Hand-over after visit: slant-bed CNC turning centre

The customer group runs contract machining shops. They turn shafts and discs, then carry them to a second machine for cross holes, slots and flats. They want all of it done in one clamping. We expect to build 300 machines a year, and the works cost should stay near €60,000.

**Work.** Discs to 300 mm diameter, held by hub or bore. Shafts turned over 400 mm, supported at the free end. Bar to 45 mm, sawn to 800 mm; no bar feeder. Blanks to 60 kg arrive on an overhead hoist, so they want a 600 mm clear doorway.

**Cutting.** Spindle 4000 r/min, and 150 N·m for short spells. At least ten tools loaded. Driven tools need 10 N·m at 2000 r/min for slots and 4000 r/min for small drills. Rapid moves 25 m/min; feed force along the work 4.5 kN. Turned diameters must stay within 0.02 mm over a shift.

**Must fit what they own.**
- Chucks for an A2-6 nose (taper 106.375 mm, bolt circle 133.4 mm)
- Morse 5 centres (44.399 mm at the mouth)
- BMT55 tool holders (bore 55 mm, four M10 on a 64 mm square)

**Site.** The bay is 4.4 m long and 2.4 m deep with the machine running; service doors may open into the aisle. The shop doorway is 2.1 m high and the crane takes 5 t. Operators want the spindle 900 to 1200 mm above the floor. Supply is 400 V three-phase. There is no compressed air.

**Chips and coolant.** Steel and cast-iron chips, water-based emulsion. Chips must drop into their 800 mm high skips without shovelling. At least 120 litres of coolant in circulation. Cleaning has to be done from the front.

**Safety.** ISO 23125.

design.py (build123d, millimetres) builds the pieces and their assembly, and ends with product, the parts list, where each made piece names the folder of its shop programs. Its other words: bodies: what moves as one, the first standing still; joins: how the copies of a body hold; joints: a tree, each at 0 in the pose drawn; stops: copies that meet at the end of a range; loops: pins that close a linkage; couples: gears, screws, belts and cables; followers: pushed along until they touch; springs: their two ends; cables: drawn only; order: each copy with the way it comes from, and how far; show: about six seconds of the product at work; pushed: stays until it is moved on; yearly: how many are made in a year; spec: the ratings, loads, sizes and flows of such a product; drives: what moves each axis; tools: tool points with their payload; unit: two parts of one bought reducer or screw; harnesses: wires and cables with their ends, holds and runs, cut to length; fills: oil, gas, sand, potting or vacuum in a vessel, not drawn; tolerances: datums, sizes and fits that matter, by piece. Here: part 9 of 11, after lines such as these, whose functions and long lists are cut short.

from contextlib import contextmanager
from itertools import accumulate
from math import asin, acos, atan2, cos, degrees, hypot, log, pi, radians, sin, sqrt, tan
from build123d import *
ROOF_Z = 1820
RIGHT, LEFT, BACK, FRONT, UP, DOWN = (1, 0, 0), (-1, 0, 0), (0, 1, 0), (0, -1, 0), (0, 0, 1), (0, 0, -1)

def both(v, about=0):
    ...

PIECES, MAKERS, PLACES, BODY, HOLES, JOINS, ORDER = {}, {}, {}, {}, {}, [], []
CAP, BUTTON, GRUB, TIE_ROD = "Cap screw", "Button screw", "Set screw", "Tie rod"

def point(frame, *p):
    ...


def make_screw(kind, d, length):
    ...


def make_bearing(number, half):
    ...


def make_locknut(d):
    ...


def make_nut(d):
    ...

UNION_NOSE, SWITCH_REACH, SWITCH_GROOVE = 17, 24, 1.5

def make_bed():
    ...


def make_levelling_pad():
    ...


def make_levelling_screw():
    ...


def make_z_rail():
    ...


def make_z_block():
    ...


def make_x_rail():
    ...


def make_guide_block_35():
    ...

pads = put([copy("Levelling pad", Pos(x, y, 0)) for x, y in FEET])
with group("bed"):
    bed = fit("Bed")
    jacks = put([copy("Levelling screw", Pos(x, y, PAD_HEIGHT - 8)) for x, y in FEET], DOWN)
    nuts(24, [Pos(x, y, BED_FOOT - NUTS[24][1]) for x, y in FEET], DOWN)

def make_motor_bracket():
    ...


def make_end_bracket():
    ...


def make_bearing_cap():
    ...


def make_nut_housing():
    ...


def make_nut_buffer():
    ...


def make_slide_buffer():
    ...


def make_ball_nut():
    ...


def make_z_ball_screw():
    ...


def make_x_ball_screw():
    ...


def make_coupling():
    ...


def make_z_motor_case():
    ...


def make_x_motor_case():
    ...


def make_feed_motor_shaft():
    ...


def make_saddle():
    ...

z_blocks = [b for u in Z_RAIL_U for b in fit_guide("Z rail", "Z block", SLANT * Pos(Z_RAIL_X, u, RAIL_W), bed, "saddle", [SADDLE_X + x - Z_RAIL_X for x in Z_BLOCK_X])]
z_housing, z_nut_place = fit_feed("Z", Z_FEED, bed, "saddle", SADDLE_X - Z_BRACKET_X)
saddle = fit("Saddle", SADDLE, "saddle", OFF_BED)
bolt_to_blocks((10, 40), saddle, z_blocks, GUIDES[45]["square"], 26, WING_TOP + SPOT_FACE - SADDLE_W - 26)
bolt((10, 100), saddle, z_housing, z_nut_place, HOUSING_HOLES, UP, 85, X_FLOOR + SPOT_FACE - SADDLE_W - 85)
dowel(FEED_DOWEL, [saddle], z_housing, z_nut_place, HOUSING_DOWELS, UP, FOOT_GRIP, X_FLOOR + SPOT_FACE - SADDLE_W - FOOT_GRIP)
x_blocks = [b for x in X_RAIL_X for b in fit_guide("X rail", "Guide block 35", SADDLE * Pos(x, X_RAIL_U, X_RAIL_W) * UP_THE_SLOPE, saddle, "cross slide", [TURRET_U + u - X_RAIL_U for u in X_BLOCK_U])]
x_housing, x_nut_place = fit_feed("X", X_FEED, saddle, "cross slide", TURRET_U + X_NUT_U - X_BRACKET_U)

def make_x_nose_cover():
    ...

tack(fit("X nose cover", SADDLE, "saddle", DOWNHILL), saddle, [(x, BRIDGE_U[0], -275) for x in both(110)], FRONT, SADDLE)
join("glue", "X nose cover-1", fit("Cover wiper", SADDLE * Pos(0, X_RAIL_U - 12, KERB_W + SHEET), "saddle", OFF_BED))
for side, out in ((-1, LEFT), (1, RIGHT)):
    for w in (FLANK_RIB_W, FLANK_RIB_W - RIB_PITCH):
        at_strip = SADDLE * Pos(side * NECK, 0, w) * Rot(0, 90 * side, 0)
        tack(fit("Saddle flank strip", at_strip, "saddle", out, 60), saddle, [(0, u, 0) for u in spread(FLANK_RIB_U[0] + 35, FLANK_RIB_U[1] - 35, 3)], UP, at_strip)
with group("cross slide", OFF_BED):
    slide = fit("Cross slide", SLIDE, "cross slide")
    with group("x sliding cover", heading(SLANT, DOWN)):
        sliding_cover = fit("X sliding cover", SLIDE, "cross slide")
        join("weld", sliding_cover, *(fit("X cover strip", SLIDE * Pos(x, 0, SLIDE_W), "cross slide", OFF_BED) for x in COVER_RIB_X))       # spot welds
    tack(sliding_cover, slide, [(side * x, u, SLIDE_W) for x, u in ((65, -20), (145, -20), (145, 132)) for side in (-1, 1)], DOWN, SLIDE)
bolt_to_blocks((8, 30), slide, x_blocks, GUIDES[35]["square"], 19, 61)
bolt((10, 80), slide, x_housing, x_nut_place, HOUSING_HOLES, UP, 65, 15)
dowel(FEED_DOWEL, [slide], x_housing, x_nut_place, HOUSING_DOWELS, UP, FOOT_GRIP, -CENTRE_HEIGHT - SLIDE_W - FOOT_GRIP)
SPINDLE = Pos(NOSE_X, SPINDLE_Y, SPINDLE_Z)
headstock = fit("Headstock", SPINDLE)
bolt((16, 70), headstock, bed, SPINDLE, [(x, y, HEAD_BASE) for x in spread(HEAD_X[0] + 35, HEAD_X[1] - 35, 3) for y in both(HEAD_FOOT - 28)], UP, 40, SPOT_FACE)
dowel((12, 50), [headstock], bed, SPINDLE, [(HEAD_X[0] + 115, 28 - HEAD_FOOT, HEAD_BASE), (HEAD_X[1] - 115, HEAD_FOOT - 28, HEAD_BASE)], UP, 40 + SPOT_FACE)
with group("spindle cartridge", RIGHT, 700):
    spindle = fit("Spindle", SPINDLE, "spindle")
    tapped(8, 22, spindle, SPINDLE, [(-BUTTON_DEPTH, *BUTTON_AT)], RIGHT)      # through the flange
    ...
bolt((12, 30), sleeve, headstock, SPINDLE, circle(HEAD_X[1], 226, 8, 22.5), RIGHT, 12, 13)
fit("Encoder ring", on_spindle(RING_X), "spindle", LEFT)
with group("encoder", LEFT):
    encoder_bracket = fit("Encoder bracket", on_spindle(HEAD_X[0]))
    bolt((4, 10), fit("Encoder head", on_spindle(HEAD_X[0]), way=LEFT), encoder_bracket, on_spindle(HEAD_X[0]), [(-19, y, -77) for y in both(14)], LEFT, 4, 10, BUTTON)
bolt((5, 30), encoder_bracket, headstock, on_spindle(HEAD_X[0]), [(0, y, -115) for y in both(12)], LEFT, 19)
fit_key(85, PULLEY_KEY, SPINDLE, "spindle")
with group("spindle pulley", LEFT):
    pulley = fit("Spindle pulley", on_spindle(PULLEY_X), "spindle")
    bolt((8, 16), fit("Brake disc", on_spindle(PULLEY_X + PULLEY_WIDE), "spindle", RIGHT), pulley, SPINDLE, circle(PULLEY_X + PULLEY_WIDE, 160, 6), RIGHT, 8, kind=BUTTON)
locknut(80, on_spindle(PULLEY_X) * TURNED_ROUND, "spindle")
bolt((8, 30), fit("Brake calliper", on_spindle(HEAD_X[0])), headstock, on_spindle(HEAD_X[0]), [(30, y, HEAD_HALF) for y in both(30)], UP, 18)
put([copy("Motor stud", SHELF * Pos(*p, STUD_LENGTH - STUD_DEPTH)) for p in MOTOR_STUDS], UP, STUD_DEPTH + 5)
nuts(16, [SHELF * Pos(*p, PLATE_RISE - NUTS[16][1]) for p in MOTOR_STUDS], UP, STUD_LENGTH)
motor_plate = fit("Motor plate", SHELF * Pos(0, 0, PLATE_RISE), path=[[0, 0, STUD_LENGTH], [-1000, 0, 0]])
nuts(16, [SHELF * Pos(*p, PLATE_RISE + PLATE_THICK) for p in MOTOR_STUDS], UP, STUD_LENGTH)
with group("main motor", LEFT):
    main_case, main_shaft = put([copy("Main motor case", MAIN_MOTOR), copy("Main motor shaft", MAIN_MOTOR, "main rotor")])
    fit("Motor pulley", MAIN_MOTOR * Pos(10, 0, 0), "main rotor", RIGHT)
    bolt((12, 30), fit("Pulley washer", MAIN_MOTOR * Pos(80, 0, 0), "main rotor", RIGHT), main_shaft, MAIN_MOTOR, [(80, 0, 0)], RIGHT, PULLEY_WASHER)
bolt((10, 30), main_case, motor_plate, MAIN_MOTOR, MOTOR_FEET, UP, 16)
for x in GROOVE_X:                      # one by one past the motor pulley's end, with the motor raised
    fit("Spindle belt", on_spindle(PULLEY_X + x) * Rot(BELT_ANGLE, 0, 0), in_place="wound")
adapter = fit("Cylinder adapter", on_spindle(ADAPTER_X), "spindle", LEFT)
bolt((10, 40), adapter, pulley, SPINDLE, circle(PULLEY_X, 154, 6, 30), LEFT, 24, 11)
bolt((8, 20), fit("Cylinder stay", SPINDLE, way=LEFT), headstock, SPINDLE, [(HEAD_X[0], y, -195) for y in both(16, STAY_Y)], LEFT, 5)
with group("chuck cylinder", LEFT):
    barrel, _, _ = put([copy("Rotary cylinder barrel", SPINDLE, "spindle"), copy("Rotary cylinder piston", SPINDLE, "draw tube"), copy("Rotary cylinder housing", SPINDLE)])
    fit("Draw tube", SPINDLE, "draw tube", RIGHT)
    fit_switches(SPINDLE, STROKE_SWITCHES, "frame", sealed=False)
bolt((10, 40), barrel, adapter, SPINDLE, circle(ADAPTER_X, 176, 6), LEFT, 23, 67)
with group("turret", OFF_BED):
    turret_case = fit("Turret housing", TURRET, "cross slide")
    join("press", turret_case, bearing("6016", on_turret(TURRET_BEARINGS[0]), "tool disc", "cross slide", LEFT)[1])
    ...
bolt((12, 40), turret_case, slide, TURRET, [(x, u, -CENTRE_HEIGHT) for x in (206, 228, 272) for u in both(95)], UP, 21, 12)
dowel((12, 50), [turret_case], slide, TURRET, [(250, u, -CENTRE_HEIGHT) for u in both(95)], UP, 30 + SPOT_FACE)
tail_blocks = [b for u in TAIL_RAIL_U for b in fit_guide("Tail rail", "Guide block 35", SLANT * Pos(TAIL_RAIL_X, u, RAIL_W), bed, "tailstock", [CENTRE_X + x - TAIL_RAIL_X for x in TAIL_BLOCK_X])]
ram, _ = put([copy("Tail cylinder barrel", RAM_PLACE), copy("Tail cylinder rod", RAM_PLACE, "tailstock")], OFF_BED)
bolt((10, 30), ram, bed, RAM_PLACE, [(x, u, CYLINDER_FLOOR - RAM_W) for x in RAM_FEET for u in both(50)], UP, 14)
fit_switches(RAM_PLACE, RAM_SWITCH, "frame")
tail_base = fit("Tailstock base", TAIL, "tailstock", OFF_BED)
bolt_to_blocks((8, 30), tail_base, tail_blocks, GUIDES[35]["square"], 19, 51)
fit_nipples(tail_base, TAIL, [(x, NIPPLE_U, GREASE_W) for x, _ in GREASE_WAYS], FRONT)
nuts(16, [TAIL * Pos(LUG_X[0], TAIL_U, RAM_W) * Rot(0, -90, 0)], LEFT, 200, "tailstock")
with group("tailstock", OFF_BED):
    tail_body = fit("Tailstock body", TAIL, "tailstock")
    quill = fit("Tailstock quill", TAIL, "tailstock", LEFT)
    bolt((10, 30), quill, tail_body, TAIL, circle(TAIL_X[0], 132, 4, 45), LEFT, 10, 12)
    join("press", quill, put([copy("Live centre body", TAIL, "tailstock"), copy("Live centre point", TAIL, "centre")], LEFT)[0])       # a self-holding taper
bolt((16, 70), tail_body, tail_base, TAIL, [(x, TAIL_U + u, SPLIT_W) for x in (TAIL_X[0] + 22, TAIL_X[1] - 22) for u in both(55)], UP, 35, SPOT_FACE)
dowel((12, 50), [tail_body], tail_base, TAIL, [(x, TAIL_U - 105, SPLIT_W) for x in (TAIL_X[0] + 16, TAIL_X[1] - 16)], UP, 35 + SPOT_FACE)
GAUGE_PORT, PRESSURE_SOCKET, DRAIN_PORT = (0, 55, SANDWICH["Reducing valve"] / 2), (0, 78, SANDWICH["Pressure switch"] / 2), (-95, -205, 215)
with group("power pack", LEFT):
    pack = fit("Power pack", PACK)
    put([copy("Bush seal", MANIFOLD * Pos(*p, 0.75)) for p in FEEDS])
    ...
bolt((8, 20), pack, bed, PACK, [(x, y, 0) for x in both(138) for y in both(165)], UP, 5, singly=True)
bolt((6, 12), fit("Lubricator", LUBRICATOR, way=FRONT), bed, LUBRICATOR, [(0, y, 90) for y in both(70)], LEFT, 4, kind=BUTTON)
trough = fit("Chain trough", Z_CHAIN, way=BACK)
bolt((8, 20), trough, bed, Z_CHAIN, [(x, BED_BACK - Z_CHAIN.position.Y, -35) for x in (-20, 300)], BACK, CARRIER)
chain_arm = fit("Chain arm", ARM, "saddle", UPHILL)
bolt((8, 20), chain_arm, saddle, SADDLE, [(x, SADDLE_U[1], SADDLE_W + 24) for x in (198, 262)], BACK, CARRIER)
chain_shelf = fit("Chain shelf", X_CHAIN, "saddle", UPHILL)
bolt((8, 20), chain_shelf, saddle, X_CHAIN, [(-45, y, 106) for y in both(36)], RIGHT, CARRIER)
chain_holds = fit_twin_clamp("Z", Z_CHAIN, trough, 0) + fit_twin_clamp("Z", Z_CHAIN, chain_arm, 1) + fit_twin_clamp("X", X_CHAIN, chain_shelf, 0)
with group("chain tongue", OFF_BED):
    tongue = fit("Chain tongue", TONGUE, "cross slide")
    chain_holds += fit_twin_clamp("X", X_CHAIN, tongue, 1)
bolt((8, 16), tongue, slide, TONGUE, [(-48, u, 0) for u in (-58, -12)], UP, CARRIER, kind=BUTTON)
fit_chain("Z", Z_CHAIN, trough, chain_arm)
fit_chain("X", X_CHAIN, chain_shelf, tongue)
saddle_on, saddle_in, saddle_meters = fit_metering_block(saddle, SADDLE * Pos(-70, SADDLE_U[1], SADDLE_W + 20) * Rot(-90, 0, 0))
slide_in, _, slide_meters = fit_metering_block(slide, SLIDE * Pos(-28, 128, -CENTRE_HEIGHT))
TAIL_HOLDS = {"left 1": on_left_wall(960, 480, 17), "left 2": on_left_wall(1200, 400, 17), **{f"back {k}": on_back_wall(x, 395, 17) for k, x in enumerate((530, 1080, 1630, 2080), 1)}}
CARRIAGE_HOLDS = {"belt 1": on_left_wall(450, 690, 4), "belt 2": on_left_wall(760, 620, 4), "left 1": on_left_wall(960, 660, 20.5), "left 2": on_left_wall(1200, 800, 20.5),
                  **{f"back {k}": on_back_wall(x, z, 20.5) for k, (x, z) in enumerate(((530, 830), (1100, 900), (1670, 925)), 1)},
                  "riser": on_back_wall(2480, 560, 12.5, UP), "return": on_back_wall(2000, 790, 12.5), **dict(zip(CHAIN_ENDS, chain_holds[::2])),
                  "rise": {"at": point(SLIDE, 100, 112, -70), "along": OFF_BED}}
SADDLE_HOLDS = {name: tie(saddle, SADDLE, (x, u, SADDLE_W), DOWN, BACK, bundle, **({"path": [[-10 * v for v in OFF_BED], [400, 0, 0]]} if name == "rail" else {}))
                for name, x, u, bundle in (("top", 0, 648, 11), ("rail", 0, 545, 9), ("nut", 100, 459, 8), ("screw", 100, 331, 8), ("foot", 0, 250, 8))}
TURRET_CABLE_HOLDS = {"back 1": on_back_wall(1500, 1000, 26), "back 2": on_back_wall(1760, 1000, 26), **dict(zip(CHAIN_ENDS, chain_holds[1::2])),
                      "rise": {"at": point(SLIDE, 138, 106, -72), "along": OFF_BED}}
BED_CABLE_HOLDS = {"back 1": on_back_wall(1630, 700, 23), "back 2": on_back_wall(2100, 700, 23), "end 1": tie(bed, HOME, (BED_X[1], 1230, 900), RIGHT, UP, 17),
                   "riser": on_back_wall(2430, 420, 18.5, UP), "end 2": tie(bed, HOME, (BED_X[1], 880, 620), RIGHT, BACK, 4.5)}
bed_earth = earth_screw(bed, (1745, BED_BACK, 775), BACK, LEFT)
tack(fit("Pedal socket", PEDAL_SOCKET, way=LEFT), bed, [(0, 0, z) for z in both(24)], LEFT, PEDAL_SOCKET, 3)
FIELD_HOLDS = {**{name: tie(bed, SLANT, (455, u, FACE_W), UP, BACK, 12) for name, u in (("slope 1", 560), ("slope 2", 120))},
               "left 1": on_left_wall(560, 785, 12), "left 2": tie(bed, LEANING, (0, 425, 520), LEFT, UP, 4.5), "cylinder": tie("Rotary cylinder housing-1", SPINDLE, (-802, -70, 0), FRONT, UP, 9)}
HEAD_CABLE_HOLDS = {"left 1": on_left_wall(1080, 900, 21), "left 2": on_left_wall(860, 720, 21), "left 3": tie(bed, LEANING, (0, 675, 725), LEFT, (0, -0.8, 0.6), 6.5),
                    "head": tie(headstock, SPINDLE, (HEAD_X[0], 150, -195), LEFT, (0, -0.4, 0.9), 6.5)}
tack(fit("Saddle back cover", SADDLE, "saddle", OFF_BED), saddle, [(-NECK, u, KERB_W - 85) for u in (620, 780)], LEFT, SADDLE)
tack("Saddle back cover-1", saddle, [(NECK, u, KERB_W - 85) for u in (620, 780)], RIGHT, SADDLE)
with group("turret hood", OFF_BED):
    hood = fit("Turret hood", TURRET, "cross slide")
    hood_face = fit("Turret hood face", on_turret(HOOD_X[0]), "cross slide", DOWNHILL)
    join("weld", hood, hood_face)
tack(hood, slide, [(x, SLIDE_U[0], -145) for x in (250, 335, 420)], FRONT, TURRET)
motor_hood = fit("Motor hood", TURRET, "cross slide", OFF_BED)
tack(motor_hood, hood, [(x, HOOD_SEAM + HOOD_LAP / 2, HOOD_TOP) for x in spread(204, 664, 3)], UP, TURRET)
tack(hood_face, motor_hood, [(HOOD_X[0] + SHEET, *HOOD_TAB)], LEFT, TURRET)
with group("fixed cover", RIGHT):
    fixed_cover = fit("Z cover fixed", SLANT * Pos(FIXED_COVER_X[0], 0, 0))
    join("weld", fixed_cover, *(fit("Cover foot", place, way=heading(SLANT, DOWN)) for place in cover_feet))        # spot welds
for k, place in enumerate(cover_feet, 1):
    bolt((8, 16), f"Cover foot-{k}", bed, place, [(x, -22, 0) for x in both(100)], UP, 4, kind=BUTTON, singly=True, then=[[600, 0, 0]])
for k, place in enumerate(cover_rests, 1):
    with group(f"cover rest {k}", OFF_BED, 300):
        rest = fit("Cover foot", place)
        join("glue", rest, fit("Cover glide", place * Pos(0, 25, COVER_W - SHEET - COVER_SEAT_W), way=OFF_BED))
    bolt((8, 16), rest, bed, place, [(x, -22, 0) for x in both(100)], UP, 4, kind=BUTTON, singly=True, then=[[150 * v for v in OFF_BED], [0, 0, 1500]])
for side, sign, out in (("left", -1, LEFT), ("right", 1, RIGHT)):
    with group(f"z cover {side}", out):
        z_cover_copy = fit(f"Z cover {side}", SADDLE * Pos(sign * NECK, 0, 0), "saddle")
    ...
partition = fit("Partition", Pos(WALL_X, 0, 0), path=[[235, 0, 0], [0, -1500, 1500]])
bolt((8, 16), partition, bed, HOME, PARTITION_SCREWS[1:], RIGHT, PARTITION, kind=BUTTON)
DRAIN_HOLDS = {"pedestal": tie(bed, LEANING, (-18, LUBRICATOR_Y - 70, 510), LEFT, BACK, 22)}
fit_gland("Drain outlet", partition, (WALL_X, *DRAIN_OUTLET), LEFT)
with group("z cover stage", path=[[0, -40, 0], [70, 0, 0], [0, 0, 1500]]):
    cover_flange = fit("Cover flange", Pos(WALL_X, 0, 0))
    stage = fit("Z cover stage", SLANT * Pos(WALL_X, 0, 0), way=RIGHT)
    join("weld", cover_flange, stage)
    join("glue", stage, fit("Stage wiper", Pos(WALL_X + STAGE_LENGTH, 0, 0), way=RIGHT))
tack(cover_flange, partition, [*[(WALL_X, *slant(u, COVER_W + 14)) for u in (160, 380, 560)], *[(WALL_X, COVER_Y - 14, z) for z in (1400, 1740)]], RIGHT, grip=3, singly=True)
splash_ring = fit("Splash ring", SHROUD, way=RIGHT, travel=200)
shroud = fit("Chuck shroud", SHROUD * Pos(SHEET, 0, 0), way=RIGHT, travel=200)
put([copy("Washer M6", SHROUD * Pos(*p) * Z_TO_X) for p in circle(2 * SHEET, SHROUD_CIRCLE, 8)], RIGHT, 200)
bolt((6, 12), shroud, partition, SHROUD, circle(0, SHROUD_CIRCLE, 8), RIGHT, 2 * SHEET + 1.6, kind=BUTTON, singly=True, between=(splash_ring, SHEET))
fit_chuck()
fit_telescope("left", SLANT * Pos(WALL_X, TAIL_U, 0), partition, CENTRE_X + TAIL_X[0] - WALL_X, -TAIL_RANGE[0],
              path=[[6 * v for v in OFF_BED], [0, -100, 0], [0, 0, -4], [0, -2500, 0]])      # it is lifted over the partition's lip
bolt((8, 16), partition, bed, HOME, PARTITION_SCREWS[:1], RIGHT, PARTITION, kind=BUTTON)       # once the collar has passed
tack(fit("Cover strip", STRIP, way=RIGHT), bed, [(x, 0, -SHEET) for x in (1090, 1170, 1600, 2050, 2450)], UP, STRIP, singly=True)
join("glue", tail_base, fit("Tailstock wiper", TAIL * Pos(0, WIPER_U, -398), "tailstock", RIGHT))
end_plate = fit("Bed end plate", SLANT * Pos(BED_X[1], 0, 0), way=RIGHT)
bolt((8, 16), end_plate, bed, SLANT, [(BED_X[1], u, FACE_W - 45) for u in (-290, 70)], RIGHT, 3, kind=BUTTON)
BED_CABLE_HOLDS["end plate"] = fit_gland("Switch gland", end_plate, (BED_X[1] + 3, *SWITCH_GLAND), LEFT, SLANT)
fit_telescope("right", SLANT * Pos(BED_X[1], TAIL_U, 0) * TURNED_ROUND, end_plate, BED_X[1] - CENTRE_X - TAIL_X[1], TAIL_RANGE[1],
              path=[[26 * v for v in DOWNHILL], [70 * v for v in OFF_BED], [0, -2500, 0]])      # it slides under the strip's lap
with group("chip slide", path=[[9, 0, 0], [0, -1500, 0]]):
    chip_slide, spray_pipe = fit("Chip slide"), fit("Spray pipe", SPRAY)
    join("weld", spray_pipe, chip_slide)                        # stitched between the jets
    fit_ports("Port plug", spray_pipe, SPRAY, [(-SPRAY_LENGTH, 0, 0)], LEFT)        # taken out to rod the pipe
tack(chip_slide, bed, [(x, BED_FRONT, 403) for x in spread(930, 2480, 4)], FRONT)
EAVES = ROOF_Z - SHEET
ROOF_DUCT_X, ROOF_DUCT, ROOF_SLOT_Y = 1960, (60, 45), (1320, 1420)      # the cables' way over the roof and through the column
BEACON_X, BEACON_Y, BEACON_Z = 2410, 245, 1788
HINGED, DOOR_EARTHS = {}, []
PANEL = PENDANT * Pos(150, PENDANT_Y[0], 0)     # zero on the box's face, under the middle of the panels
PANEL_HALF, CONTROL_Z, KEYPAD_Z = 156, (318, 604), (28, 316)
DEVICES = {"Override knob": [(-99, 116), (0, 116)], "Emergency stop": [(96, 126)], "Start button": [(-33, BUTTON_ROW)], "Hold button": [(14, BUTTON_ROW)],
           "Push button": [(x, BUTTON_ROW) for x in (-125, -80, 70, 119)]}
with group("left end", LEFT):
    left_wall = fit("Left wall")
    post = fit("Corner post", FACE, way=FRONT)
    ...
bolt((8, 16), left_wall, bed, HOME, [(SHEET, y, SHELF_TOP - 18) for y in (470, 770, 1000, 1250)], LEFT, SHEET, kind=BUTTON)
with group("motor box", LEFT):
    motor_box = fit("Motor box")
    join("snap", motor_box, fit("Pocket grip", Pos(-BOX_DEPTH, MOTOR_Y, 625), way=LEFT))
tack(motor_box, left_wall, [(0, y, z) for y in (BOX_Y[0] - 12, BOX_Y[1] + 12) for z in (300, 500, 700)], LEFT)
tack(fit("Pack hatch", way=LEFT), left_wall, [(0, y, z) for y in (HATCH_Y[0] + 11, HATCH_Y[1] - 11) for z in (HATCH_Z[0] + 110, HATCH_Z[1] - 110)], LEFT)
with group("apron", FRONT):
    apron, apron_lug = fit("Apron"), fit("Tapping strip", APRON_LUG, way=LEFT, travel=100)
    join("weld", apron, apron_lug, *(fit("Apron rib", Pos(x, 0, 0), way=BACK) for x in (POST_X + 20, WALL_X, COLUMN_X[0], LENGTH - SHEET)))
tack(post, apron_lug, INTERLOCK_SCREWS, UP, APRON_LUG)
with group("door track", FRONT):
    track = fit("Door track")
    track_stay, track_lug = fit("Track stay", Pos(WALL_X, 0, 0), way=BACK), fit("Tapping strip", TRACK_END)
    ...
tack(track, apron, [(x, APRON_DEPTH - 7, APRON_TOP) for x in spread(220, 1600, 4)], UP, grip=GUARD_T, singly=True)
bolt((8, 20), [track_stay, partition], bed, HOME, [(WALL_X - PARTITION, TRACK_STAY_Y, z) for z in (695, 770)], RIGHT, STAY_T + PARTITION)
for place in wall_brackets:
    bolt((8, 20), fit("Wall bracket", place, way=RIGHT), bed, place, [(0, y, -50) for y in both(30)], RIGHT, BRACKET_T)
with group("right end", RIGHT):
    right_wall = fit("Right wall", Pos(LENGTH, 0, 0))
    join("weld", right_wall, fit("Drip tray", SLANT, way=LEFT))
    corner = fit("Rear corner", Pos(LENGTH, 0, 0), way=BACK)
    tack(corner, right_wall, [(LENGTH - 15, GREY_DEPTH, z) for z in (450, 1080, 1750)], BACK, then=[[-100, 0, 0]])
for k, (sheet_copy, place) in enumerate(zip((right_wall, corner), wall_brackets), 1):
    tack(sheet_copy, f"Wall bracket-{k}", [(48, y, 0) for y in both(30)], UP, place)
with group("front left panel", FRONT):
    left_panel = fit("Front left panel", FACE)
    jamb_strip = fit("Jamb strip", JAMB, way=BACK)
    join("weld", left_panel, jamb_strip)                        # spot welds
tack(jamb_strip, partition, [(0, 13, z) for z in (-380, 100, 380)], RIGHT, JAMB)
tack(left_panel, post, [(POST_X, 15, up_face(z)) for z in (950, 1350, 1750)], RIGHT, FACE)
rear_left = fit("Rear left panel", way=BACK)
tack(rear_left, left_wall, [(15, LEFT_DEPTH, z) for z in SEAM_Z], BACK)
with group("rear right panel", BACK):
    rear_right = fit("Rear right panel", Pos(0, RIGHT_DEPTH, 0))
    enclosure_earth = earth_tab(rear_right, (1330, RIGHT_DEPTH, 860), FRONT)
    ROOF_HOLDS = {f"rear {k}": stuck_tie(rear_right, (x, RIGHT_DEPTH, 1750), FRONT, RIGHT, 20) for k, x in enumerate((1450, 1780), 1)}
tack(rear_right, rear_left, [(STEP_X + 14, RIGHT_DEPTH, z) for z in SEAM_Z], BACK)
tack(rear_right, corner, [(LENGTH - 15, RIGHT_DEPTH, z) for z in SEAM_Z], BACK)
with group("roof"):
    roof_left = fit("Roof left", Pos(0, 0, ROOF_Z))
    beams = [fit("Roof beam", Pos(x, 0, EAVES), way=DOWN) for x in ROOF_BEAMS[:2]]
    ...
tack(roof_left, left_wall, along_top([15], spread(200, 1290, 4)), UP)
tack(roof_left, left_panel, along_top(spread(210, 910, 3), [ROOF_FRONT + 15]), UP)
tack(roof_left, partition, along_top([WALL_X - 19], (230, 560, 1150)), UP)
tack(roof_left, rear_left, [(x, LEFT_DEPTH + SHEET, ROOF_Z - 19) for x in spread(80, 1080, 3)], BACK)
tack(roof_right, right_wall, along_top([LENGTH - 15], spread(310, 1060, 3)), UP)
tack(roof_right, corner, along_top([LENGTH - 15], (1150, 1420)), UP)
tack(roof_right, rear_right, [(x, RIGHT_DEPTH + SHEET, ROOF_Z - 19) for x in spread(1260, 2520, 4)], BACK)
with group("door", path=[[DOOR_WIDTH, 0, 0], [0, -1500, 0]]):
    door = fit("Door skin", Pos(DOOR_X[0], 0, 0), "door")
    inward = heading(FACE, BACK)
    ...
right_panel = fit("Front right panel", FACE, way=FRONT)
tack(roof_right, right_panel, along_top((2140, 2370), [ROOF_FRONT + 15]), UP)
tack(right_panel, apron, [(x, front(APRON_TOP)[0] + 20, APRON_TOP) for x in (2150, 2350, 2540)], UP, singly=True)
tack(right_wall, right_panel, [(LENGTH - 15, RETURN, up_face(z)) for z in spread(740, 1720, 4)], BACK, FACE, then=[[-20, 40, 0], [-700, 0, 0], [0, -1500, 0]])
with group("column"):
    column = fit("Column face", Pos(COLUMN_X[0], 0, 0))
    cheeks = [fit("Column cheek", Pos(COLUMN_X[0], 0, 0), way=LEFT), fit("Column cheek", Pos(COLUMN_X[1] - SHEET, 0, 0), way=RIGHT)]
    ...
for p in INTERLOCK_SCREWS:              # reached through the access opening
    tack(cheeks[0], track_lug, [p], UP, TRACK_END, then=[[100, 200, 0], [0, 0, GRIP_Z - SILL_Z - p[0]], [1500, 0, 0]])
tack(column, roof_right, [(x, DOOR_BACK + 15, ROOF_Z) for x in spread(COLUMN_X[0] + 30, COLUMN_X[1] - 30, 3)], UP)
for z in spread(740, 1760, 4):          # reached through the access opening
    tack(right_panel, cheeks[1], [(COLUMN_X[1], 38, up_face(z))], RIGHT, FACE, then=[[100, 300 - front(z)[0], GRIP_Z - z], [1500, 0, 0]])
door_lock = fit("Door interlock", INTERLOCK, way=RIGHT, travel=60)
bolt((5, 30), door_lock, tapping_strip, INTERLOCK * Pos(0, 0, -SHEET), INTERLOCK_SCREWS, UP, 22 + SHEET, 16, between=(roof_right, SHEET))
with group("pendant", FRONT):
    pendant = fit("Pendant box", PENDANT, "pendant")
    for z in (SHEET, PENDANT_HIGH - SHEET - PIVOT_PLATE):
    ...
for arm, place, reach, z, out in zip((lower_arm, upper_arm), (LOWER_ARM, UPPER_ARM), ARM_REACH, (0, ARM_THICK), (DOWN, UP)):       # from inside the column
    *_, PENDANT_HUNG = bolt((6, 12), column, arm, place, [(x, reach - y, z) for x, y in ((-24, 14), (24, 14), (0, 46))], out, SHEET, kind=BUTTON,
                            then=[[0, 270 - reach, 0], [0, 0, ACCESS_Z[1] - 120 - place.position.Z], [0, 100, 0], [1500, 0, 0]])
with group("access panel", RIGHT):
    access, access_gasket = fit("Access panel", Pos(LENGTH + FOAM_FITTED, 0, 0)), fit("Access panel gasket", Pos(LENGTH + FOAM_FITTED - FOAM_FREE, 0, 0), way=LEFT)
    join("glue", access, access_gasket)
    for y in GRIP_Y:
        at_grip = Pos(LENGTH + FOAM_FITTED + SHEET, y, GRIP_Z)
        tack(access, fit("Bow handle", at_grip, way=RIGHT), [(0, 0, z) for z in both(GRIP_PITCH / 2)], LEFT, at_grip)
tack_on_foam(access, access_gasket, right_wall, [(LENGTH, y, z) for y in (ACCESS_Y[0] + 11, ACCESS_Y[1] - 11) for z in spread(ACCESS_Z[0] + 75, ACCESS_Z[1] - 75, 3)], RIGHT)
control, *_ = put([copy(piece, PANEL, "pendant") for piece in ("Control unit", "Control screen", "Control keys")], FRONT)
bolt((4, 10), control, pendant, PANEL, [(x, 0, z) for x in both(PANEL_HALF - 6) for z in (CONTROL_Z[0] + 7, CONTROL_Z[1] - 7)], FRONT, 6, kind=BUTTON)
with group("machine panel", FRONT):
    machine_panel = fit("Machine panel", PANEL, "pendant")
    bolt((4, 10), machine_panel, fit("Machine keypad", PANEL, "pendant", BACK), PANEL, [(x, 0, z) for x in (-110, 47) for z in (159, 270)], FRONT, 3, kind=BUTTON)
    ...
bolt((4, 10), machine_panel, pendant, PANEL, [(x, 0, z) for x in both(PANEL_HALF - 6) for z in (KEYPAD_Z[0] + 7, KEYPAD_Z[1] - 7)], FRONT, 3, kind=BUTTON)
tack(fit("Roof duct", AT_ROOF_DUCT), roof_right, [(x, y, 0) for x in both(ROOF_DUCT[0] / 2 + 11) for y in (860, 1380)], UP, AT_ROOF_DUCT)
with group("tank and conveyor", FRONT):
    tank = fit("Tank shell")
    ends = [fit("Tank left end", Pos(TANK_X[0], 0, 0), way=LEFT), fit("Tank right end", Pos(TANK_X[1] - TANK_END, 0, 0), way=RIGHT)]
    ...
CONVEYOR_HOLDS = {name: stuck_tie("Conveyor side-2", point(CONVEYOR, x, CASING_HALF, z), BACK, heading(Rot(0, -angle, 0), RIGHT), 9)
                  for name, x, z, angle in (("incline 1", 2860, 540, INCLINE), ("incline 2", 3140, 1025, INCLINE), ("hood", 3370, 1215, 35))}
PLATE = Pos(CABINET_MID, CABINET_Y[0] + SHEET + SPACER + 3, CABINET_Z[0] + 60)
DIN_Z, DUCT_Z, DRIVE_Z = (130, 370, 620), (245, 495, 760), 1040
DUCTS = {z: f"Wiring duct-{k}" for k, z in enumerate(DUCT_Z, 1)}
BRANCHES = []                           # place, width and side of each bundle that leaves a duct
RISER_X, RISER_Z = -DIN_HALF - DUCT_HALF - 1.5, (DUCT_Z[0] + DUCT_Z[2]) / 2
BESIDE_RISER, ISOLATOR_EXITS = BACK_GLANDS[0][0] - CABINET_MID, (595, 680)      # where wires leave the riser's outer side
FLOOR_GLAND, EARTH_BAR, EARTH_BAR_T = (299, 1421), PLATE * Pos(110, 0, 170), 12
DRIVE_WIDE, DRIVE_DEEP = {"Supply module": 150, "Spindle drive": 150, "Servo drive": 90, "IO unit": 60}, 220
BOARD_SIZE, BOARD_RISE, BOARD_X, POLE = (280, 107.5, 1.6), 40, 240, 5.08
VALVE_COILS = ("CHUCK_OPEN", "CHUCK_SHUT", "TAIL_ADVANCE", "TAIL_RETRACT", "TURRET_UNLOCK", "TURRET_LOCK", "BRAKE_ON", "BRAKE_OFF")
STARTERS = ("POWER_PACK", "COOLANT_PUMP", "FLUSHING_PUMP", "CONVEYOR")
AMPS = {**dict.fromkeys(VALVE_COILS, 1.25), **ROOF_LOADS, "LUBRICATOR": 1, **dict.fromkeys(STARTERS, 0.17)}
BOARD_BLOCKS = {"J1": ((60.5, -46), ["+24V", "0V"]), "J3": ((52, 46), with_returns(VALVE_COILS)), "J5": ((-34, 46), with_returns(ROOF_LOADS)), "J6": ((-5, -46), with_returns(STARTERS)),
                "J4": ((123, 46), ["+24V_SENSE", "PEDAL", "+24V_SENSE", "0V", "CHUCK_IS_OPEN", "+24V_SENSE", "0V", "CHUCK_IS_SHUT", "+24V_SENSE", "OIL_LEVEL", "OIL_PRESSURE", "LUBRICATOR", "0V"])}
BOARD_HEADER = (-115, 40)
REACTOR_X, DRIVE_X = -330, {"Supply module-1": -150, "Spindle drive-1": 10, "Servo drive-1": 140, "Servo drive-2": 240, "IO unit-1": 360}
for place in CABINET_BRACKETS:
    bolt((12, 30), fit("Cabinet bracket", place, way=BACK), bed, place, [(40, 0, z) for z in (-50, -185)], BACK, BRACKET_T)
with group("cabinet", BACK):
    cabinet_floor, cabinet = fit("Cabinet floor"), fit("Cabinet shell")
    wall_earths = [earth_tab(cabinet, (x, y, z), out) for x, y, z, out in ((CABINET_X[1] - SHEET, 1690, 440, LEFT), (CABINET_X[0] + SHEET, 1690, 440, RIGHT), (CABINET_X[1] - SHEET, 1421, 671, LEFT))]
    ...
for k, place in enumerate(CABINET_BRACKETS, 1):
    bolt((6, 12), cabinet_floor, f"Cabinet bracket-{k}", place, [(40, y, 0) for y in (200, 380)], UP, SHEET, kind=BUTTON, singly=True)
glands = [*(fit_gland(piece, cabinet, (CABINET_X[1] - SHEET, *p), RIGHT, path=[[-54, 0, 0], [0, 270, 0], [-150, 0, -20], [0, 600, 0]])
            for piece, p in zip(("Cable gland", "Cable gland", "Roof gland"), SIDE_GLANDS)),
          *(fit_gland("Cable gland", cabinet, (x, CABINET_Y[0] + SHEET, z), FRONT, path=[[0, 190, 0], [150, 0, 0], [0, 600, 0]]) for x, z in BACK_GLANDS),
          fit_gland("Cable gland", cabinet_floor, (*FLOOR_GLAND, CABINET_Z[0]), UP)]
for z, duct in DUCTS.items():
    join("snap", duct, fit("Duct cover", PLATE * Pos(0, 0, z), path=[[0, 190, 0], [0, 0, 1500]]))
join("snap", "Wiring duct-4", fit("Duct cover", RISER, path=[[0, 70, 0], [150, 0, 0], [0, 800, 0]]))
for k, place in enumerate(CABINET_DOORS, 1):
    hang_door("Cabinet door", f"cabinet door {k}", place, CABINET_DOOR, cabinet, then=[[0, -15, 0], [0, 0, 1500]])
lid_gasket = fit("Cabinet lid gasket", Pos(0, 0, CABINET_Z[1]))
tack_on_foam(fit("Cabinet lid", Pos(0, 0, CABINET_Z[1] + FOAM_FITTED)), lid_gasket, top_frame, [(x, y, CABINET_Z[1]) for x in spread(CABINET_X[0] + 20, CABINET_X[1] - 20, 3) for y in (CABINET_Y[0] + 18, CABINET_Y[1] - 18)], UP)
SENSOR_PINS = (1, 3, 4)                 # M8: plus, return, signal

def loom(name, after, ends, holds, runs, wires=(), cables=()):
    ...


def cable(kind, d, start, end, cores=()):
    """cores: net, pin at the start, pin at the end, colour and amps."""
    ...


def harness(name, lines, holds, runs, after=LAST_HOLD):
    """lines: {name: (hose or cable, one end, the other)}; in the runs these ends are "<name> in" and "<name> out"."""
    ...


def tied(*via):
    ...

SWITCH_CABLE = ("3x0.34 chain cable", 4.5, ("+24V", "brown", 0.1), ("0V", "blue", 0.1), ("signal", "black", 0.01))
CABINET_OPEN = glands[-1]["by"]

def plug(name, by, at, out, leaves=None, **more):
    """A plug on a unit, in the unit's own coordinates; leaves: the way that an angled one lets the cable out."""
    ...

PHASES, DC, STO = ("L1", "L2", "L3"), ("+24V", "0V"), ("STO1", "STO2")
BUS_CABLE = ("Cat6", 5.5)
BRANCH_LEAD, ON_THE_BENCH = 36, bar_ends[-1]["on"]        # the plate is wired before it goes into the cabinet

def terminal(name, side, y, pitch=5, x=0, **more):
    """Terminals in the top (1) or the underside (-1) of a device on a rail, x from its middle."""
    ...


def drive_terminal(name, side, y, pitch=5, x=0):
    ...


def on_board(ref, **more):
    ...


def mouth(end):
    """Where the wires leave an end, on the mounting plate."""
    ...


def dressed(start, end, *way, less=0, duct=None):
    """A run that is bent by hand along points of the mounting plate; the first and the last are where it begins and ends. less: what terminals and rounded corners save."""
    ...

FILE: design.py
def ducted(depth, ends, toward=-1, riser=(), thick=(), onward=None):
    """Trunks and branches for these ends; the branches leave toward one end of the ducts. riser: heights of further breakouts in the riser; thick: the ends of big bundles;
    onward: a breakout from which the harness goes on. Gives the breakouts, which are named after their ends, and the runs."""
    stations, branches, runs = {z: {} for z in DUCT_Z}, {}, []
    for name, end in sorted(ends.items(), key=lambda item: -toward * mouth(item[1]).X):
        at = mouth(end)
        z = min((z for z in DUCT_Z if (z - at.Z) * end["out"][2] > 0), key=lambda z: abs(z - at.Z))
        hold = next((other for other, p in reversed(stations[z].items()) if abs(p[0] - at.X) < 2 * BRANCH_LEAD), f"at {name}")
        stations[z].setdefault(hold, (at.X + toward * BRANCH_LEAD, depth, z))
        branches.setdefault(hold, []).append(name)
    for z, trunk in stations.items():
        for last, next_to in ((-1, -2), (0, 1))[:1 if riser else 2]:        # a trunk ends as its last branch
            names = list(trunk)
            if len(names) > 1 and names[last] != onward and len(branches[names[last]]) == 1:
                branches[names[next_to]] += branches[names[last]]
                del trunk[names[last]]
        runs += [dressed(a, b, trunk[a], trunk[b], duct=DUCTS[z]) for a, b in zip(trunk, list(trunk)[1:])]
        for hold, name in ((hold, name) for hold in trunk for name in branches[hold]):
            at, side = mouth(ends[name]), ends[name]["out"][2]
            way = [(at.X, at.Y, z)] if abs(at.Y - depth) < 10 else [(at.X, depth, z), (at.X, at.Y, at.Z + 25 * side)]
            runs.append(dressed(hold, name, trunk[hold], *way, tuple(at), less=15 if name in thick or ends[name].get("by") == "ring M6" else 8))
            BRANCHES.append((at.X, 26 if name in thick else 13, -side))
    holds = {name: {"at": point(PLATE, *p), "along": RIGHT} for trunk in stations.values() for name, p in trunk.items()}
    if riser:
        rising = {f"riser {k}": (RISER_X, depth, z) for k, z in enumerate(riser, 1)}
        holds.update({name: {"at": point(PLATE, *p), "along": UP} for name, p in rising.items()})
        runs += [dressed(a, b, rising[a], rising[b], duct="Wiring duct-4") for a, b in zip(rising, list(rising)[1:])]
        for z, trunk in stations.items():
            first, hold = next(iter(trunk)), min(rising, key=lambda name: abs(rising[name][2] - z))
            runs.append(dressed(hold, first, rising[hold], (RISER_X, depth, z), trunk[first]))
    return holds, runs


def out_of_riser(z):
    """From a breakout in the riser, through its outer side and forward along the cabinet's wall."""
    return (RISER_X, 20, z - BRANCH_LEAD), (RISER_X, 20, z), (BESIDE_RISER, 30, z), (BESIDE_RISER, 100, z)


def springing(runs):
    """Sheathed cables keep a shape only inside a duct."""
    return [run if "in" in run else run["via"] for run in runs]


def wires(nets, start, end, size, amps=None, pins=(1, 1)):
    """A wire for each net, on pins that follow one another."""
    return [[net, f"{start}.{pins[0] + k}", f"{end}.{pins[1] + k}", size, *[amps] * bool(amps)] for k, net in enumerate(nets)]


def three_phase(name, start, end, mm2, amps, pins=(1, 1)):
    return wires([f"{name} {phase}" for phase in PHASES], start, end, f"{mm2} mm2 black", amps, pins)


def earth(start, end, mm2, pin=1):
    return wires(["PE"], start, end, f"{mm2} mm2 green-yellow", pins=(1, pin))


MAINS_AMPS, DRIVE_AMPS = 40, 32
OUTGOING = {"power pack": (5, 3.4), "coolant pump": (28, 1.9), "flushing pump": (32, 0.8), "conveyor": (36, 0.7), "fan": (1, 0.3)}      # first terminal and amps
harness("Supply cable", {"mains": (("4x16 flexible cable", 22, *((phase, colour, MAINS_AMPS) for phase, colour in zip(PHASES, ("brown", "black", "grey"))), ("PE", "green-yellow")),
                                   {"by": "open", "at": [FLOOR_GLAND[0], 1700, 12], "out": FRONT}, terminal("Mains terminals-1", -1, 18, 12))},
        {"gland": glands[5]}, [["mains in", 530, "gland", 134, "mains out"]], CABINET_OPEN)

power_ends = {"mains": terminal("Mains terminals-1", 1, 18, 12), "main in": terminal("Main breaker-1", 1, 20, 18), "main out": terminal("Main breaker-1", -1, 20, 18),
              "block": terminal("Distribution block-1", -1, 20, 9),
              "taps": terminal("Distribution block-1", 1, 20, pins={str(3 * k + n + 1): point(PLACES["Distribution block"][0], 9 + 18 * n, 8 + 6 * k, 45) for k in range(5) for n in range(3)}),
              "drives in": terminal("Drive contactor-1", 1, 20, 16), "drives out": terminal("Drive contactor-1", -1, 20, 16),
              **{f"{device} {k} {way}": terminal(f"{piece}-{k}", side, 20, 12) for device, piece in (("breaker", "Motor breaker"), ("contactor", "Contactor"))
                 for k in range(1, len(PLACES[piece]) + 1) for way, side in (("in", 1), ("out", -1))},
              "24 V supply": terminal("Power supply-1", -1, 20, 8),
              **{line: terminal("Terminal strip-1", 1, 20, 6.2, 6.2 * (first - 19.5)) for line, (first, _) in OUTGOING.items()},
              **{f"reactor {way}": plug("Line reactor-1", "ferrule", (x, 20, -75), DOWN, row=RIGHT, pitch=14) for way, x in (("in", -5), ("out", 55))},
              "supply module": drive_terminal("Supply module-1", -1, 20, 14), **{f"bar {k}": end for k, end in enumerate(bar_ends[:3], 1)}}
power_holds, power_runs = ducted(20, power_ends, riser=[z - BRANCH_LEAD for z in ISOLATOR_EXITS], thick=("mains", "main in", "main out", "block", "taps", "drives in", "drives out", "reactor in", "reactor out", "supply module"))
loom("Power wiring", ON_THE_BENCH,
     {**power_ends, **{f"isolator {way}": plug("Isolator-1", "ferrule", (50, 0, 40 * side), (0, 0, side), row=RIGHT, pitch=16, after=CABINET_OPEN) for way, side in (("in", -1), ("out", 1))}}, power_holds,
     [*power_runs, dressed("riser 1", "isolator in", *out_of_riser(ISOLATOR_EXITS[0]), (BESIDE_RISER, 175, 620), (-445, 237, 625), (-445, 237, 679), less=10),
      dressed("riser 2", "isolator out", *out_of_riser(ISOLATOR_EXITS[1]), (BESIDE_RISER, 175, 815), (-445, 237, 815), (-445, 237, 769), less=10)],
     [*three_phase("mains", "mains", "isolator in", 16, MAINS_AMPS), *three_phase("isolated", "isolator out", "main in", 16, MAINS_AMPS), *three_phase("fused", "main out", "block", 16, MAINS_AMPS),
      *three_phase("fused", "block", "drives in", 16, DRIVE_AMPS, (4, 1)), *three_phase("drives", "drives out", "reactor in", 16, DRIVE_AMPS), *three_phase("choked", "reactor out", "supply module", 16, DRIVE_AMPS),
      *(wire for k, (line, (_, amps)) in enumerate(list(OUTGOING.items())[:4], 1) for wire in (
          *three_phase("fused", "taps", f"breaker {k} in", 6, amps, (3 * k - 2, 1)), *three_phase(line, f"breaker {k} out", f"contactor {k} in", 1.5, amps),
          *wires([f"{line} {phase}" for phase in "UVW"], f"contactor {k} out", line, "1.5 mm2 black", amps))),
      *three_phase("fused", "taps", "breaker 5 in", 6, 1.3, (13, 1)), *wires([f"fan {phase}" for phase in "UVW"], "breaker 5 out", "fan", "1.5 mm2 black", 0.3),
      *wires([f"fan {phase}" for phase in "UVW"], "breaker 5 out", "24 V supply", "1.5 mm2 black", 1),
      *earth("bar 1", "mains", 16, 4), *earth("bar 2", "supply module", 16, 4), *earth("bar 3", "24 V supply", 1.5, 4)])
BRANCHES.append((mouth(bar_ends[3]).X, 13, -1))
loom("Cabinet earth", CABINET_OPEN, {"wall": wall_earths[2], "bar": bar_ends[3]}, {},
     [dressed("wall", "bar", tuple(mouth(wall_earths[2])), (mouth(bar_ends[3]).X, 18, DUCT_Z[0]), tuple(mouth(bar_ends[3])), less=30, duct=DUCTS[DUCT_Z[0]])], earth("wall", "bar", 6))

coil_ends = {"24 V supply": terminal("Power supply-1", 1, 47, 8), "breaker in": terminal("Electronic breaker-1", -1, 47, 7), "safety": terminal("Safety relay-1", -1, 47), "board": on_board("J1"), "coils": on_board("J6"),
             "drives": terminal("Drive contactor-1", 1, 47, 9), **{net: terminal(f"Contactor-{k}", 1, 47, 12) for k, net in enumerate(STARTERS, 1)}}
loom("Coil wiring", ON_THE_BENCH, coil_ends, *ducted(47, coil_ends, 1),
     [*wires(DC, "24 V supply", "breaker in", "4 mm2 blue", 16), *wires(DC, "breaker in", "board", "2.5 mm2 blue", 8, (3, 1)),
      *wires(("DRIVES_ON", "0V", "MIRROR_OUT", "MIRROR_IN"), "safety", "drives", "0.75 mm2 blue", 0.4),
      *(wire for k, net in enumerate(STARTERS) for wire in wires((net, "0V"), "coils", net, "0.75 mm2 blue", AMPS[net], (2 * k + 1, 1)))])

control_ends = {"breaker": terminal("Electronic breaker-1", 1, 14, 6), "safety": terminal("Safety relay-1", 1, 14), "drives": drive_terminal("Servo drive-2", -1, 14), "io": drive_terminal("IO unit-1", -1, 14)}
control_holds, control_runs = ducted(14, control_ends, onward="at io")
loom("Control wiring", ON_THE_BENCH, {**control_ends, "cooler": plug("Heat exchanger-1", "pluggable 5.08 2", (0, -40, -180), LEFT, row=BACK, after=CABINET_OPEN)}, control_holds,
     [*control_runs, ["at io", 305, point(PLATE, 420, 40, 760), point(PLATE, 430, 150, 730), "cooler"]],
     [*(wire for k, (end, amps) in enumerate((("safety", 0.6), ("drives", 2.5), ("io", 1.5), ("cooler", 1.7))) for wire in wires(DC, "breaker", end, "0.75 mm2 blue", amps, (2 * k + 1, 1))),
      *wires(STO, "safety", "drives", "0.75 mm2 blue", 0.1, (3, 3)), *wires(("STOP_IS_FREE", "DOOR_IS_LOCKED"), "safety", "io", "0.75 mm2 blue", 0.01, (5, 3))])

RIBBON_X = BOARD_X - BOARD_HEADER[0]
loom("Board ribbon", CABINET_OPEN, {"board": on_board("J2", exit=UP), "io": plug("IO unit-1", "IDC 26", (RIBBON_X - DRIVE_X["IO unit-1"], 50, -165), DOWN, BACK, row=RIGHT)}, {},
     [dressed("board", "io", *((RIBBON_X, y, z) for y, z in ((BOARD_RISE + 13, 663), (BOARD_RISE + 13, 705), (88, 705), (88, 872), (53, 872))))], cables=[{"kind": "ribbon 26-way", "from": "board", "to": "io", "amps": 0.4}])

drive_chain = list(DRIVE_X)[:4]
for k, pair in enumerate(zip(drive_chain, drive_chain[1:]), 1):
    tops = lambda by, y, **more: {way: plug(name, by, (side * (DRIVE_WIDE[name[:-2]] / 2 - 28), y, 165), UP, row=BACK, **more) for way, name, side in zip("ab", pair, (1, -1))}
    loom(f"DC link {k}", CABINET_OPEN, tops("ferrule", 60, pitch=12), {}, [["a", 150, "b"]], [*wires(["PE"], "a", "b", "10 mm2 green-yellow"), *wires(("DC+", "DC-"), "a", "b", "10 mm2 black", 30 if k == 1 else 12, (2, 2))])
    loom(f"Drive supply {k}", CABINET_OPEN, tops("ferrule", 130, pitch=5), {}, [["a", 130, "b"]], [*wires(DC, "a", "b", "0.75 mm2 blue", 2), *wires(STO, "a", "b", "0.75 mm2 blue", 0.1, (3, 3))])
    loom(f"Drive bus {k}", CABINET_OPEN, tops("RJ45", 200, keyed="label"), {}, [["a", 120, "b"]], cables=[cable(*BUS_CABLE, "a", "b")])
for k, pair in enumerate(zip(wall_earths, DOOR_EARTHS), 1):
    loom(f"Door earth {k}", f"@cabinet door {k}", dict(zip(("wall", "door"), pair)), {}, [["wall", 235, "door"]], wires(["PE"], "wall", "door", "4 mm2 green-yellow flex"))


# ================================================================ cables to valves, switches, lamps and pendant
CORE_COLOURS = ("brown", "blue", "black", "white", "grey")


def board_cable(kind, d, ref, pins, end, to=None):
    """From poles of a terminal block; a return carries what its load takes."""
    nets = [BOARD_BLOCKS[ref][1][pin - 1] for pin in pins]
    amps = {**AMPS, "0V": max(AMPS.get(net, 0.05) for net in nets)}
    return cable(kind, d, ref, end, [(net, a, b, colour, amps.get(net, 0.05)) for net, a, b, colour in zip(nets, pins, to or range(1, 6), CORE_COLOURS)])


def interlock_plugs(switch):
    return {name: plug(switch, "M12 4", (170, y, 16), RIGHT, keyed="coded insert") for name, y in (("guard", -9), ("lock", 9))}


def two_channels(name, first):
    return [(f"{name}_{net}", first + k, k + 1, colour, 0.05) for k, (net, colour) in enumerate(zip(("11", "12", "21", "22"), CORE_COLOURS))]


field_ends = {**{ref: on_board(ref, after=CABINET_OPEN) for ref in ("J3", "J4")}, "safety": terminal("Safety relay-1", 1, 69, 3.5, -15, after=CABINET_OPEN),
              "io": {**drive_terminal("IO unit-1", -1, 30), "after": CABINET_OPEN}}
PRESSURE_SWITCHES = {"chuck pressure": "Pressure switch-1", "tailstock pressure": "Thrust switch-1"}
field_holds, field_runs = ducted(48, field_ends, thick=field_ends, onward="at safety")
valve_ends = {net: plug(f"Solenoid valve-{k // 2 + 1}", "mould", (0, both(62)[k % 2], 75), UP) for k, net in enumerate(VALVE_COILS)}
loom("Field cables", "@left end",
     {**field_ends, **valve_ends, **{f"stroke {k}": plug(f"Proximity switch-{k}", "M8 3", (0, 0, SWITCH_REACH + 20), UP, RIGHT, keyed="label") for k in (1, 2)},
      "lubricator": plug("Lubricator-1", "M12 5", (-30, 58, 90), BACK), "pedal": plug("Pedal socket-1", "lead", (-14, 14, 0), BACK),
      **{name: plug(PRESSURE_SWITCHES[name], "M8 3", PRESSURE_SOCKET, BACK, LEFT if k == 1 else RIGHT, keyed="label") for k, name in enumerate(PRESSURE_SWITCHES, 1)},
      **interlock_plugs(service_lock)},
     {**field_holds, "gland": glands[4], **FIELD_HOLDS, "valves": {"at": [110, 945, 975], "along": [0.9, 0, -0.4]}, "stay": {"tie": "Cylinder stay-1", "at": point(SPINDLE, -660, 0, -174), "along": RIGHT}},
     [*springing(field_runs), dressed("at safety", "gland", (mouth(field_ends["safety"]).X - BRANCH_LEAD, 48, DUCT_Z[2]), (BESIDE_RISER, 48, DUCT_Z[2]), (BESIDE_RISER, -64, DUCT_Z[2]), less=12, duct=DUCTS[DUCT_Z[2]]),
      tied("gland", 280, "wall 1", 255, "wall 2", 130, "valves"), *(["valves", (190, 130, 230, 330)[k // 2], net] for k, net in enumerate(VALVE_COILS)),
      ["wall 2", 460, [18, 1000, 900], [20, 1060, 740], "chuck pressure"], ["valves", 435, [215, 1045, 860], [215, 1055, 730], "tailstock pressure"],
      tied("wall 1", 405, "wall 3", 515, "wall 4"), ["wall 4", 495, [250, 430, 1710], "guard"], ["wall 4", 545, [275, 430, 1700], "lock"],
      tied("gland", 385, "slope 1", 455, "slope 2", 335, [400, 700, 775], "left 1"), ["left 1", 185, "lubricator"], ["left 1", 360, [392, 430, 700], "left 2", 375, "pedal"],
      ["left 1", 310, [385, 440, 850], [320, 420, 872], "stay"], tied("stay", 315, [150, 350, 885], [100, 335, 960], "cylinder"),
      ["cylinder", 185, [135, 315, 1125], "stroke 1"], ["cylinder", 245, [140, 350, 1160], "stroke 2"]],
     cables=[*(board_cable("2x0.75 cable", 5.4, "J3", (2 * k + 1, 2 * k + 2), net) for k, net in enumerate(VALVE_COILS)), board_cable("2x0.34 cable", 4.2, "J4", (1, 2), "pedal"),
             *(board_cable("3x0.34 cable", 4.5, "J4", range(3 * k, 3 * k + 3), f"stroke {k}", SENSOR_PINS) for k in (1, 2)), board_cable("5x0.75 cable", 6.8, "J4", (9, 13, 10, 11, 12), "lubricator", (1, 3, 4, 2, 5)),
             *(cable("3x0.34 cable", 4.5, "io", name, [(f"{name} {net}", 3 * k + n, pin, *rest) for n, (pin, (net, *rest)) in enumerate(zip(SENSOR_PINS, SWITCH_CABLE[2:]), 1)])
               for k, name in enumerate(PRESSURE_SWITCHES)),
             cable("2x0.5 cable", 4.8, "io", "lock", [("SERVICE_UNLOCK", 7, 1, "brown", AMPS["DOOR_UNLOCK"]), ("0V", 8, 3, "blue", AMPS["DOOR_UNLOCK"])]),
             cable("4x0.34 cable", 4.8, "safety", "guard", two_channels("SERVICE", 1))])

on_control = lambda by, x: plug("Control unit-1", by, (x, 28, CONTROL_Z[0] + 14), DOWN, row=RIGHT, keyed="label")
roof_ends = {"J5": on_board("J5", after=CABINET_OPEN), "breaker": terminal("Electronic breaker-1", 1, 69, 6, after=CABINET_OPEN), "safety": terminal("Safety relay-1", 1, 69, 3.5, 8, after=CABINET_OPEN)}
roof_holds, roof_runs = ducted(69, roof_ends, 1, thick=roof_ends, onward="at J5")
loom("Roof cables", PENDANT_HUNG,
     {**roof_ends, **{f"{bus} in": plug(name, "RJ45", (x, 200, 165), UP, row=BACK, keyed="label", after=CABINET_OPEN) for bus, name, x in (("drive bus", "Servo drive-2", 17), ("io bus", "IO unit-1", 0))},
      "supply": on_control("pluggable 5.08 2", 15), "drive bus": on_control("RJ45", 45), "io bus": on_control("RJ45", 75), "stop": plug("Emergency stop-1", "ferrule", (0, 42, 0), BACK, row=UP, pitch=4),
      **interlock_plugs(door_lock), "work lamp": plug("Work lamp-1", "M12 4", (250, 0, -35), RIGHT), "status lamp": plug("Status lamp-1", "lead", (BEACON_X + 80, BEACON_Y + 28, EAVES - 8), BACK)},
     {**roof_holds, "gland": glands[2], **ROOF_HOLDS},
     [*springing(roof_runs), tied("at J5", 665, point(PLATE, 430, 69, 790), point(PLATE, 425, 60, 1150), "gland"), ["drive bus in", 370, "gland"], ["io bus in", 285, "gland"],
      {"via": ["gland", 310, "rear 1", 340, "rear 2"], "cover": "spiral"},
      tied("rear 2", 740, [1930, 1430, 1775], [ROOF_DUCT_X, 1365, ROOF_Z], [ROOF_DUCT_X, 1290, 1845], "duct"), ["duct", 185, "guard"], ["duct", 195, "lock"],
      tied("duct", 195, "column", 120, "column 1", 260, "column 2", 320, "niche"), {"via": ["niche", 545, "pendant"], "cover": "braid"},
      ["column 1", 475, [1900, 540, 1800], [1860, 720, 1780], "work lamp"], ["column 2", 485, [1990, 270, 1810], [2100, 310, 1795], "lamp", 230, "status lamp"],
      *(["pendant", length, end] for end, length in (("supply", 230), ("drive bus", 255), ("io bus", 285), ("stop", 295)))],
     cables=[cable("2x1.5 cable", 7, "breaker", "supply", [(net, k, k, colour, 2.8) for k, (net, colour) in enumerate(zip(DC, CORE_COLOURS), 1)]),
             *(cable(*BUS_CABLE, f"{bus} in", bus) for bus in ("drive bus", "io bus")),
             cable("4x0.5 cable", 5.6, "safety", "stop", two_channels("STOP", 1)), cable("4x0.5 cable", 5.6, "safety", "guard", two_channels("GUARD", 5)),
             board_cable("2x0.5 cable", 4.8, "J5", (1, 2), "lock", (1, 3)), board_cable("2x0.5 cable", 4.8, "J5", (3, 4), "work lamp", (1, 3)), board_cable("4x0.5 cable", 5.6, "J5", (5, 10, 7, 9), "status lamp")])

buttons = {f"{piece}-{k}": 5 if piece == "Override knob" else 2 for piece, places in DEVICES.items() if piece != "Emergency stop" for k in range(1, len(places) + 1)}

loom("Panel wiring", f"Device nut-{len(PLACES['Device nut'])}",
     {"keypad": plug("Machine keypad-1", f"Micro-Fit 2x{sum(buttons.values()) // 2}", (-50, 14, 185), BACK, DOWN, row=RIGHT), **{name: plug(name, "spring", (0, 42, 0), BACK, row=RIGHT, pitch=3.5) for name in buttons}},
     {"fan": {"at": point(PANEL, -50, 62, 120), "along": DOWN}}, [["keypad", 85, "fan"], *(["fan", length, name] for name, length in zip(buttons, (60, 65, 80, 105, 115, 85, 160, 210)))],
     [wire for (name, count), first in zip(buttons.items(), accumulate(buttons.values(), initial=1)) for wire in wires([f"{name} {k + 1}" for k in range(count)], "keypad", name, "AWG22 blue", 0.01, (first, 1))])
loom("Keypad supply", control, {"control": on_control("pluggable 3.81 2", 105), "keypad": plug("Machine keypad-1", "pluggable 3.81 2", (125, 14, 240), BACK, row=RIGHT)}, {}, [["control", 100, "keypad"]],
     wires(DC, "control", "keypad", "0.5 mm2 blue", 0.2))
loom("Keypad link", control, {"control": on_control("RJ45", -40), "keypad": plug("Machine keypad-1", "RJ45", (-100, 14, 270), BACK, row=RIGHT)}, {}, [["control", 145, "keypad"]], cables=[cable(*BUS_CABLE, "control", "keypad")])


# ================================================================ assembly
def placed(piece, shape):
    return [place * shape for place in PLACES[piece]]


if __name__ == "__main__":
    assembly = Compound(children=[
        *placed("Levelling pad", make_levelling_pad()),  # Levelling pad
        *placed("Bed", make_bed()),  # Bed
        *placed("Levelling screw", make_levelling_screw()),  # Levelling screw
        *placed("Nut M24", make_nut(24)),  # Nut M24
        *placed("Z rail", make_z_rail()),  # Z rail
        *placed("Cap screw M12x40", make_screw(CAP, 12, 40)),  # Cap screw M12x40
        *placed("Z block", make_z_block()),  # Z block
        *placed("Z ball screw", make_z_ball_screw()),  # Z ball screw
        *placed("Ball nut", make_ball_nut()),  # Ball nut
        *placed("Nut housing", make_nut_housing()),  # Nut housing
        *placed("Cap screw M8x30", make_screw(CAP, 8, 30)),  # Cap screw M8x30
        *placed("Bearing cap", make_bearing_cap()),  # Bearing cap
        *placed("Bearing 7205 inner", make_bearing("7205", "inner")),  # Bearing 7205 inner
        *placed("Bearing 7205 outer", make_bearing("7205", "outer")),  # Bearing 7205 outer
        *placed("Motor bracket", make_motor_bracket()),  # Motor bracket
        *placed("Cap screw M6x20", make_screw(CAP, 6, 20)),  # Cap screw M6x20
        *placed("Locknut M25", make_locknut(25)),  # Locknut M25
        *placed("Slide buffer", make_slide_buffer()),  # Slide buffer
        *placed("Nut buffer", make_nut_buffer()),  # Nut buffer
        *placed("End bracket", make_end_bracket()),  # End bracket
        *placed("Coupling", make_coupling()),  # Coupling
        *placed("Cap screw M10x40", make_screw(CAP, 10, 40)),  # Cap screw M10x40
        *placed("Z motor case", make_z_motor_case()),  # Z motor case
        *placed("Feed motor shaft", make_feed_motor_shaft()),  # Feed motor shaft
        *placed("Saddle", make_saddle()),  # Saddle
        *placed("Cap screw M10x100", make_screw(CAP, 10, 100)),  # Cap screw M10x100
        *placed("X rail", make_x_rail()),  # X rail
        *placed("Guide block 35", make_guide_block_35()),  # Guide block 35
        *placed("X ball screw", make_x_ball_screw()),  # X ball screw
        *placed("X motor case", make_x_motor_case()),  # X motor case
        *placed("X nose cover", make_x_nose_cover()),  # X nose cover
